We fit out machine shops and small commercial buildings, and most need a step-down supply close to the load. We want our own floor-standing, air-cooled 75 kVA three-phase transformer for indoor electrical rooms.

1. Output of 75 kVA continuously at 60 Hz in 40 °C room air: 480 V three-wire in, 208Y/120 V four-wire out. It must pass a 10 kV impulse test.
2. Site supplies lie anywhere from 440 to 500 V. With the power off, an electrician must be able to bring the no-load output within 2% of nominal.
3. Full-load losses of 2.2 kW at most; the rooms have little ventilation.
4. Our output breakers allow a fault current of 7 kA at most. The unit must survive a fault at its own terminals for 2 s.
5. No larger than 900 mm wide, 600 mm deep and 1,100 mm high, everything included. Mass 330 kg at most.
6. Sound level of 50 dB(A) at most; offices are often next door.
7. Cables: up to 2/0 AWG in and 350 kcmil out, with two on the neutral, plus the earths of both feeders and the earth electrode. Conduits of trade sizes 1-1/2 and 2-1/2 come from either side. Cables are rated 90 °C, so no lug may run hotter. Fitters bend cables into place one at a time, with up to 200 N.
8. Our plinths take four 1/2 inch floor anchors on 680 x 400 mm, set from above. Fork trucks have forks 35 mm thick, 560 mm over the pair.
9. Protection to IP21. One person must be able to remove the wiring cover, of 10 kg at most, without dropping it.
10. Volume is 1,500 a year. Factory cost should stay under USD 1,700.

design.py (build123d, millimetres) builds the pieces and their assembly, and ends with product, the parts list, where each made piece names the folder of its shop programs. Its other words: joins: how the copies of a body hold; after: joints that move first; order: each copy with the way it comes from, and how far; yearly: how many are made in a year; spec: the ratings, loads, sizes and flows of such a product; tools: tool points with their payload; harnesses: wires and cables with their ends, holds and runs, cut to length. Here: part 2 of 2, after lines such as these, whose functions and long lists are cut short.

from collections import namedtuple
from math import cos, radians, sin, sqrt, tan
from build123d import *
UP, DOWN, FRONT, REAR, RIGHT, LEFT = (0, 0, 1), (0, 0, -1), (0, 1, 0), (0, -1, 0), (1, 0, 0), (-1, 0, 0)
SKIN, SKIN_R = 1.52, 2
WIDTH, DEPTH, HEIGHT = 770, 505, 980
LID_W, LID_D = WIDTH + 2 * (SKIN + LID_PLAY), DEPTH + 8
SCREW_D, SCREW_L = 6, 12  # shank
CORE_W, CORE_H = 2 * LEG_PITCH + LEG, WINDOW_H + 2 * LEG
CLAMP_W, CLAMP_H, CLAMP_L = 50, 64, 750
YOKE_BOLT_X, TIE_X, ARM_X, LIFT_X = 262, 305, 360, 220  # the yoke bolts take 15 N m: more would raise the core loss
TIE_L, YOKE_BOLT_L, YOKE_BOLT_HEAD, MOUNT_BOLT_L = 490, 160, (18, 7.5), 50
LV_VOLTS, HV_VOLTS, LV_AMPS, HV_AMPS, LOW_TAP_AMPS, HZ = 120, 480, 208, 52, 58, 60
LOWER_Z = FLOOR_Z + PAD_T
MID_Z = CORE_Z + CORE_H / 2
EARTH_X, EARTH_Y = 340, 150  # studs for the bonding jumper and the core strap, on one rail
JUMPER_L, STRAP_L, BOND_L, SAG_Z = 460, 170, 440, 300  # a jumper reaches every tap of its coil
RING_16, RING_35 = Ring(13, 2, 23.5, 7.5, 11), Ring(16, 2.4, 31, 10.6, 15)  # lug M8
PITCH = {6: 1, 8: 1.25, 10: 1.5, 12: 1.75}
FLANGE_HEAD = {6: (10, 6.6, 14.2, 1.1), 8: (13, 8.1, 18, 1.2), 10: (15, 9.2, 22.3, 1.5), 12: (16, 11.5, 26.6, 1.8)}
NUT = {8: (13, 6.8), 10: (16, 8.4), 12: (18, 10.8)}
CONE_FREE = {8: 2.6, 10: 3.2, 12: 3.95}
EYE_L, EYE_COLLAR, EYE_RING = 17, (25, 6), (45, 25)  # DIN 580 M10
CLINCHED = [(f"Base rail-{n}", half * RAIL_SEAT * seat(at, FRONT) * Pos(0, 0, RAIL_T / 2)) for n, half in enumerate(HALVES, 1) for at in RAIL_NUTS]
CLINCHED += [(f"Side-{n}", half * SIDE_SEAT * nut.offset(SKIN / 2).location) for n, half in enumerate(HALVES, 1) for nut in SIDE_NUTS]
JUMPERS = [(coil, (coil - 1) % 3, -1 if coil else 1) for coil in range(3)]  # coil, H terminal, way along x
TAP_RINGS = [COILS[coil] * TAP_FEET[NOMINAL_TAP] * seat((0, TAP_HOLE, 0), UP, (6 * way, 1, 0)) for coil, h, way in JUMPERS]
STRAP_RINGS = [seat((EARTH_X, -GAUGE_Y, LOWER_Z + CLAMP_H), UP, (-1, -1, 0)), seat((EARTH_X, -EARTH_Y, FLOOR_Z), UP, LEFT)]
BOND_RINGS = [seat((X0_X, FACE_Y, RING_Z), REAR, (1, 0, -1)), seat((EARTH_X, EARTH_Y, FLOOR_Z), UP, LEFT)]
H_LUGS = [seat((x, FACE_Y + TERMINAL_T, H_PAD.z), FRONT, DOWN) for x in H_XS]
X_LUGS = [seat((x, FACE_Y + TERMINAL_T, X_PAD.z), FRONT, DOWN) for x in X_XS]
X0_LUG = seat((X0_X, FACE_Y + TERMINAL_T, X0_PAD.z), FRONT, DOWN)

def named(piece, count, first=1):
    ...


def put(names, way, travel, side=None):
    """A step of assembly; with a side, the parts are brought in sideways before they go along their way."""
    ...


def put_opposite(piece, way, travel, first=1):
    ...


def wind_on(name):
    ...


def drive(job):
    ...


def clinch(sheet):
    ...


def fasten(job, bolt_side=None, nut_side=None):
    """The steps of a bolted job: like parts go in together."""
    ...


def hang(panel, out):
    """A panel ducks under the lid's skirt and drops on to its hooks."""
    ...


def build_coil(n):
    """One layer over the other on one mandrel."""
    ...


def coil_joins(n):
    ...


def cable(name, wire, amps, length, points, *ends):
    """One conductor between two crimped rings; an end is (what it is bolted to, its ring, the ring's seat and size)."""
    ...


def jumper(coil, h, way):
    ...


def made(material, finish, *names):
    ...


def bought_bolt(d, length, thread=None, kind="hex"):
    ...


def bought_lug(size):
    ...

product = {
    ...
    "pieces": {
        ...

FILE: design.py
        **made("rubber CR", "black rubber", "Vibration pad", "Snubber"),  # the pads, which sink 0.5, are drawn unloaded
        "Primary lug": bought_lug("2/0 AWG, M10"),
        "Earth lug": bought_lug("earthing, four-way, 2/0 AWG, two M10"),
        "Secondary lug": bought_lug("350 kcmil, M12"),
        "Neutral lug": bought_lug("two-way, 350 kcmil, M12"),
        "Ring terminal": {"bought": "bare ring terminal 16 mm2, M8", "material": "copper, tinned", "finish": "tin"},
        "Bond ring terminal": {"bought": "bare ring terminal 35 mm2, M8", "material": "copper, tinned", "finish": "tin"},
        "Flange screw": bought_bolt(SCREW_D, SCREW_L, kind="serrated hex"),  # its teeth lock it and earth the cover; drawn smooth
        "Clinch nut": {"bought": f"CLINCH M{SCREW_D}"},
        "Mount bolt": bought_bolt(10, MOUNT_BOLT_L),
        "Lifting eye": {"bought": "eye bolt DIN580 M10, 230 kg, steel C15E, zinc-plated", "material": "forged steel C15E", "finish": "zinc steel",
                        "threads": [{"male": True, "d": 10, "pitch": PITCH[10], "from": [0, 0, 0], "to": [0, 0, -EYE_L]}]},
        "Hole plug": {"bought": "hole plug 30 mm, flat head 35, panel 0.8 to 3.2", "material": "pa66", "finish": "black plastic"},
        "Bolt M8x50": bought_bolt(8, 50, thread=22),
        **{f"Bolt M{d}x{length}": bought_bolt(d, length) for d, length in ((8, 20), (8, 25), (8, 30), (10, 30), (12, 40))},
        "Bolt M12x160": {"bought": "ISO4017 M12x160"},
        "Tie rod": {"bought": f"ROD M10x{TIE_L}"},
        "Lock nut": {"bought": "ISO7040 M10"},  # only snug on its snubber
        "Large washer": {"bought": "large or penny washer ISO7093 M10, 30 x 2.5, zinc steel", "material": "mild steel", "finish": "zinc steel"},
        **{f"Nut M{d}": {"bought": f"ISO4032 M{d}"} for d in NUT},
        **{f"Washer M{d}": {"bought": f"ISO7089 M{d}"} for d in NUT},
        **{f"Pressure washer M{d}": {"bought": f"heavy flat washer M{d}, DIN 7349", "material": "zinc steel", "finish": "zinc steel"} for d in NUT},
        **{f"Conical washer M{d}": {"bought": f"conical spring washer M{d}, DIN 6796, {free} high when free", "material": "spring steel", "finish": "zinc flake"}
           for d, free in CONE_FREE.items()},
        **{f"Spring washer M{d}": {"bought": f"spring lock washer M{d}, DIN 127 B", "material": "zinc steel", "finish": "zinc steel"} for d in NUT}},
    "joins": [  # glue is the varnish in which core, coils and clamps are dipped and baked as one, contacts masked
        *[[rail, "Floor-1", "weld"] for rail in named("Base rail", 2)],  # MIG stitches
        *[[plug, "Floor-1", "snap"] for plug in named("Hole plug", 4)],
        *[[band, clamp, "glue"] for first, level in ((1, "Lower clamp"), (3, "Upper clamp")) for band in named("Yoke band", 2, first) for clamp in named(level, 2)],
        *[join for n in (1, 2, 3) for join in coil_joins(n)],
        *[["Neutral lead-1", piece, "weld"] for piece in ("Neutral link-1", "Neutral terminal-1")],
        *[[f"Clinch nut-{k}", sheet, "press"] for k, (sheet, _) in enumerate(CLINCHED, 1)],  # into bare metal, before the coat
        *[[piece, "Bottom yoke-1", "glue"] for piece in named("Clamp liner", 2) + named("Yoke packer", 2)],
        *[[liner, "Top yoke-1", "glue"] for liner in named("Clamp liner", 2, 3)],
        *[[liner, clamp, "glue"] for liner, clamp in zip(named("Clamp liner", 4), named("Lower clamp", 2) + named("Upper clamp", 2))]],
    "order": [
        *[build_coil(n) for n in (1, 2, 3)],
        {"group": "neutral", "steps": [{"put": ["Neutral link-1"]}, put("Neutral lead-1", FRONT, 80)]},
        *[{"group": f"{sheet.lower()} {n}", "steps": [{"put": [f"{sheet}-{n}"]}, *clinch(f"{sheet}-{n}")]} for sheet in ("Side", "Base rail") for n in (1, 2)],
        {"group": "core and coils", "steps": [
            {"put": ["Bottom yoke-1"]}, put(["Centre leg-1", *named("Outer leg", 2)], UP, 100),
            *put_opposite("Clamp liner", FRONT, 30), *put_opposite("Lower clamp", FRONT, 30), *fasten("bottom yoke"),
            *map(wind_on, named("Yoke band", 2)), put(named("Yoke packer", 2), DOWN, 30), put(named("Yoke bearer", 2), DOWN, 30), *drive("bearers"),
            put(named("Coil block", 12), UP, CORE_H), *[put(f"@coil {n}", UP, CORE_H) for n in (1, 2, 3)], put("@neutral", UP, 200),
            put(named("Bore wedge", 6), UP, CORE_H), put(named("Bore wedge", 6, 7), UP, CORE_H), put(named("Coil block", 12, 13), UP, 150),
            put(named("Tie rod", 4), UP, 50), *fasten("front tie feet", nut_side=FRONT), *fasten("rear tie feet", nut_side=REAR),
            put("Top yoke-1", UP, 150),  # laced into the legs a few sheets at a time
            put(named("Clamp liner", 2, 3), UP, 150), put(named("Upper clamp", 2), UP, 150),
            put("Core earth strip-1", UP, 50),  # while the sheets are still slack
            *fasten("front tie tops", nut_side=FRONT), *fasten("rear tie tops", nut_side=REAR), *fasten("top yoke"),
            *map(wind_on, named("Yoke band", 2, 3)), *fasten("core earth", nut_side=FRONT),
            *fasten("front eyes", nut_side=FRONT), *fasten("rear eyes", nut_side=REAR),
            put(named("Bar arm", 2), FRONT, 100), *fasten("arms", nut_side=FRONT),
            put([*named("H terminal", 3), *named("X terminal", 3), "Neutral terminal-1"], FRONT, 30),  # welded on in a jig that bolts to the arms
            put("Terminal bar-1", DOWN, 170, FRONT), *fasten("bar", nut_side=DOWN), *fasten("terminals", nut_side=DOWN)]},
        {"put": ["Floor-1"]}, put("@base rail 1", RIGHT, 100), put("@base rail 2", LEFT, 100),
        *fasten("right mounts", bolt_side=LEFT), *fasten("left mounts", bolt_side=RIGHT),
        put(named("Vibration pad", 4), UP, 50), put(named("Hole plug", 4), UP, 20), put("@core and coils", UP, 100),
        *[put(named(piece, 2, first), UP, 32, side) for piece in ("Snubber", "Large washer", "Lock nut") for first, side in ((1, FRONT), (3, REAR))],
        put([*named("Ring terminal", 3, 4), "Bond ring terminal-1"], REAR, 20, DOWN), *fasten("terminal rings", bolt_side=DOWN),
        put([*named("Primary lug", 3), *named("Secondary lug", 3), "Neutral lug-1"], FRONT, 50), *fasten("lugs", nut_side=DOWN),
        put(named("Ring terminal", 3), UP, 15), *fasten("tap rings"),
        put(named("Bond ring terminal", 3, 2), UP, 15), *fasten("clamp ring", nut_side=REAR), *fasten("floor rings", nut_side=LEFT),
        put("Earth lug-1", UP, 50), *fasten("earth lug"),
        put("@side 1", RIGHT, 100), put("@side 2", LEFT, 100), *drive("sides"),
        put("Lid-1", UP, 60), *drive("lid"),
        hang("Panel-1", REAR), hang("Panel-2", FRONT), *drive("panels")],
    "harnesses": [{**harness, "after": "Earth lug-1"} for harness in (  # each cable comes with its rings crimped on
        *[jumper(*route) for route in JUMPERS],
        cable("Core earth strap", "35 mm2 green-yellow silicone", 0, STRAP_L, [],
              ("Lower clamp-2", "Bond ring terminal-3", STRAP_RINGS[0], RING_35), ("Floor-1", "Bond ring terminal-4", STRAP_RINGS[1], RING_35)),
        cable("Earth bonding jumper", "35 mm2 green-yellow silicone", 0, BOND_L, [(YOKE_BOLT_X, EARTH_Y, LOWER_Z + CLAMP_H), (EARTH_X, EARTH_Y, MID_Z)],
              ("Neutral terminal-1", "Bond ring terminal-1", BOND_RINGS[0], RING_35), ("Floor-1", "Bond ring terminal-2", BOND_RINGS[1], RING_35)))],
    "spec": {  # disconnect and breakers belong to the installation, as do the conduit fittings in the knockouts
        "volts": HV_VOLTS, "amps": round(sqrt(3) * HV_AMPS), "secondary": {"volts": round(sqrt(3) * LV_VOLTS), "amps": LV_AMPS},
        "hz": HZ, "ka": 5.8, "bil_kv": 10, "watts_lost": 1900, "cooling": "AN", "ip": 21,  # the fault current is the secondary's
        "grams": 295000, "size": [LID_W + 2 * FLANGE_HEAD[SCREW_D][1], DEPTH + 2 * (SKIN + FLANGE_HEAD[SCREW_D][1]), HEIGHT],
        "mates": [["H terminal-1", "lug M10", H_LUGS[0].position, FRONT], ["X terminal-1", "lug M12", X_LUGS[0].position, FRONT],
                  ["Neutral terminal-1", "lug M12", X0_LUG.position, FRONT], ["Primary winding-1", "lug M8", TAP_RINGS[0].position, UP],
                  ["Primary lug-1", "lug M10"], ["Secondary lug-1", "lug M12"], ["Earth lug-1", "lug M10"], ["Ring terminal-1", "lug M8"]],
        "loads": [{"on": lug, "newtons": 200, "way": FRONT} for lug in ("Primary lug-2", "Secondary lug-2", "Neutral lug-1")],  # a cable is bent into place
        "swap": {"pull": UP, "grip": "Lifting eye-1", "release": "lid, panels, cables and the four lock nuts", "live": False, "tools": True}},
}
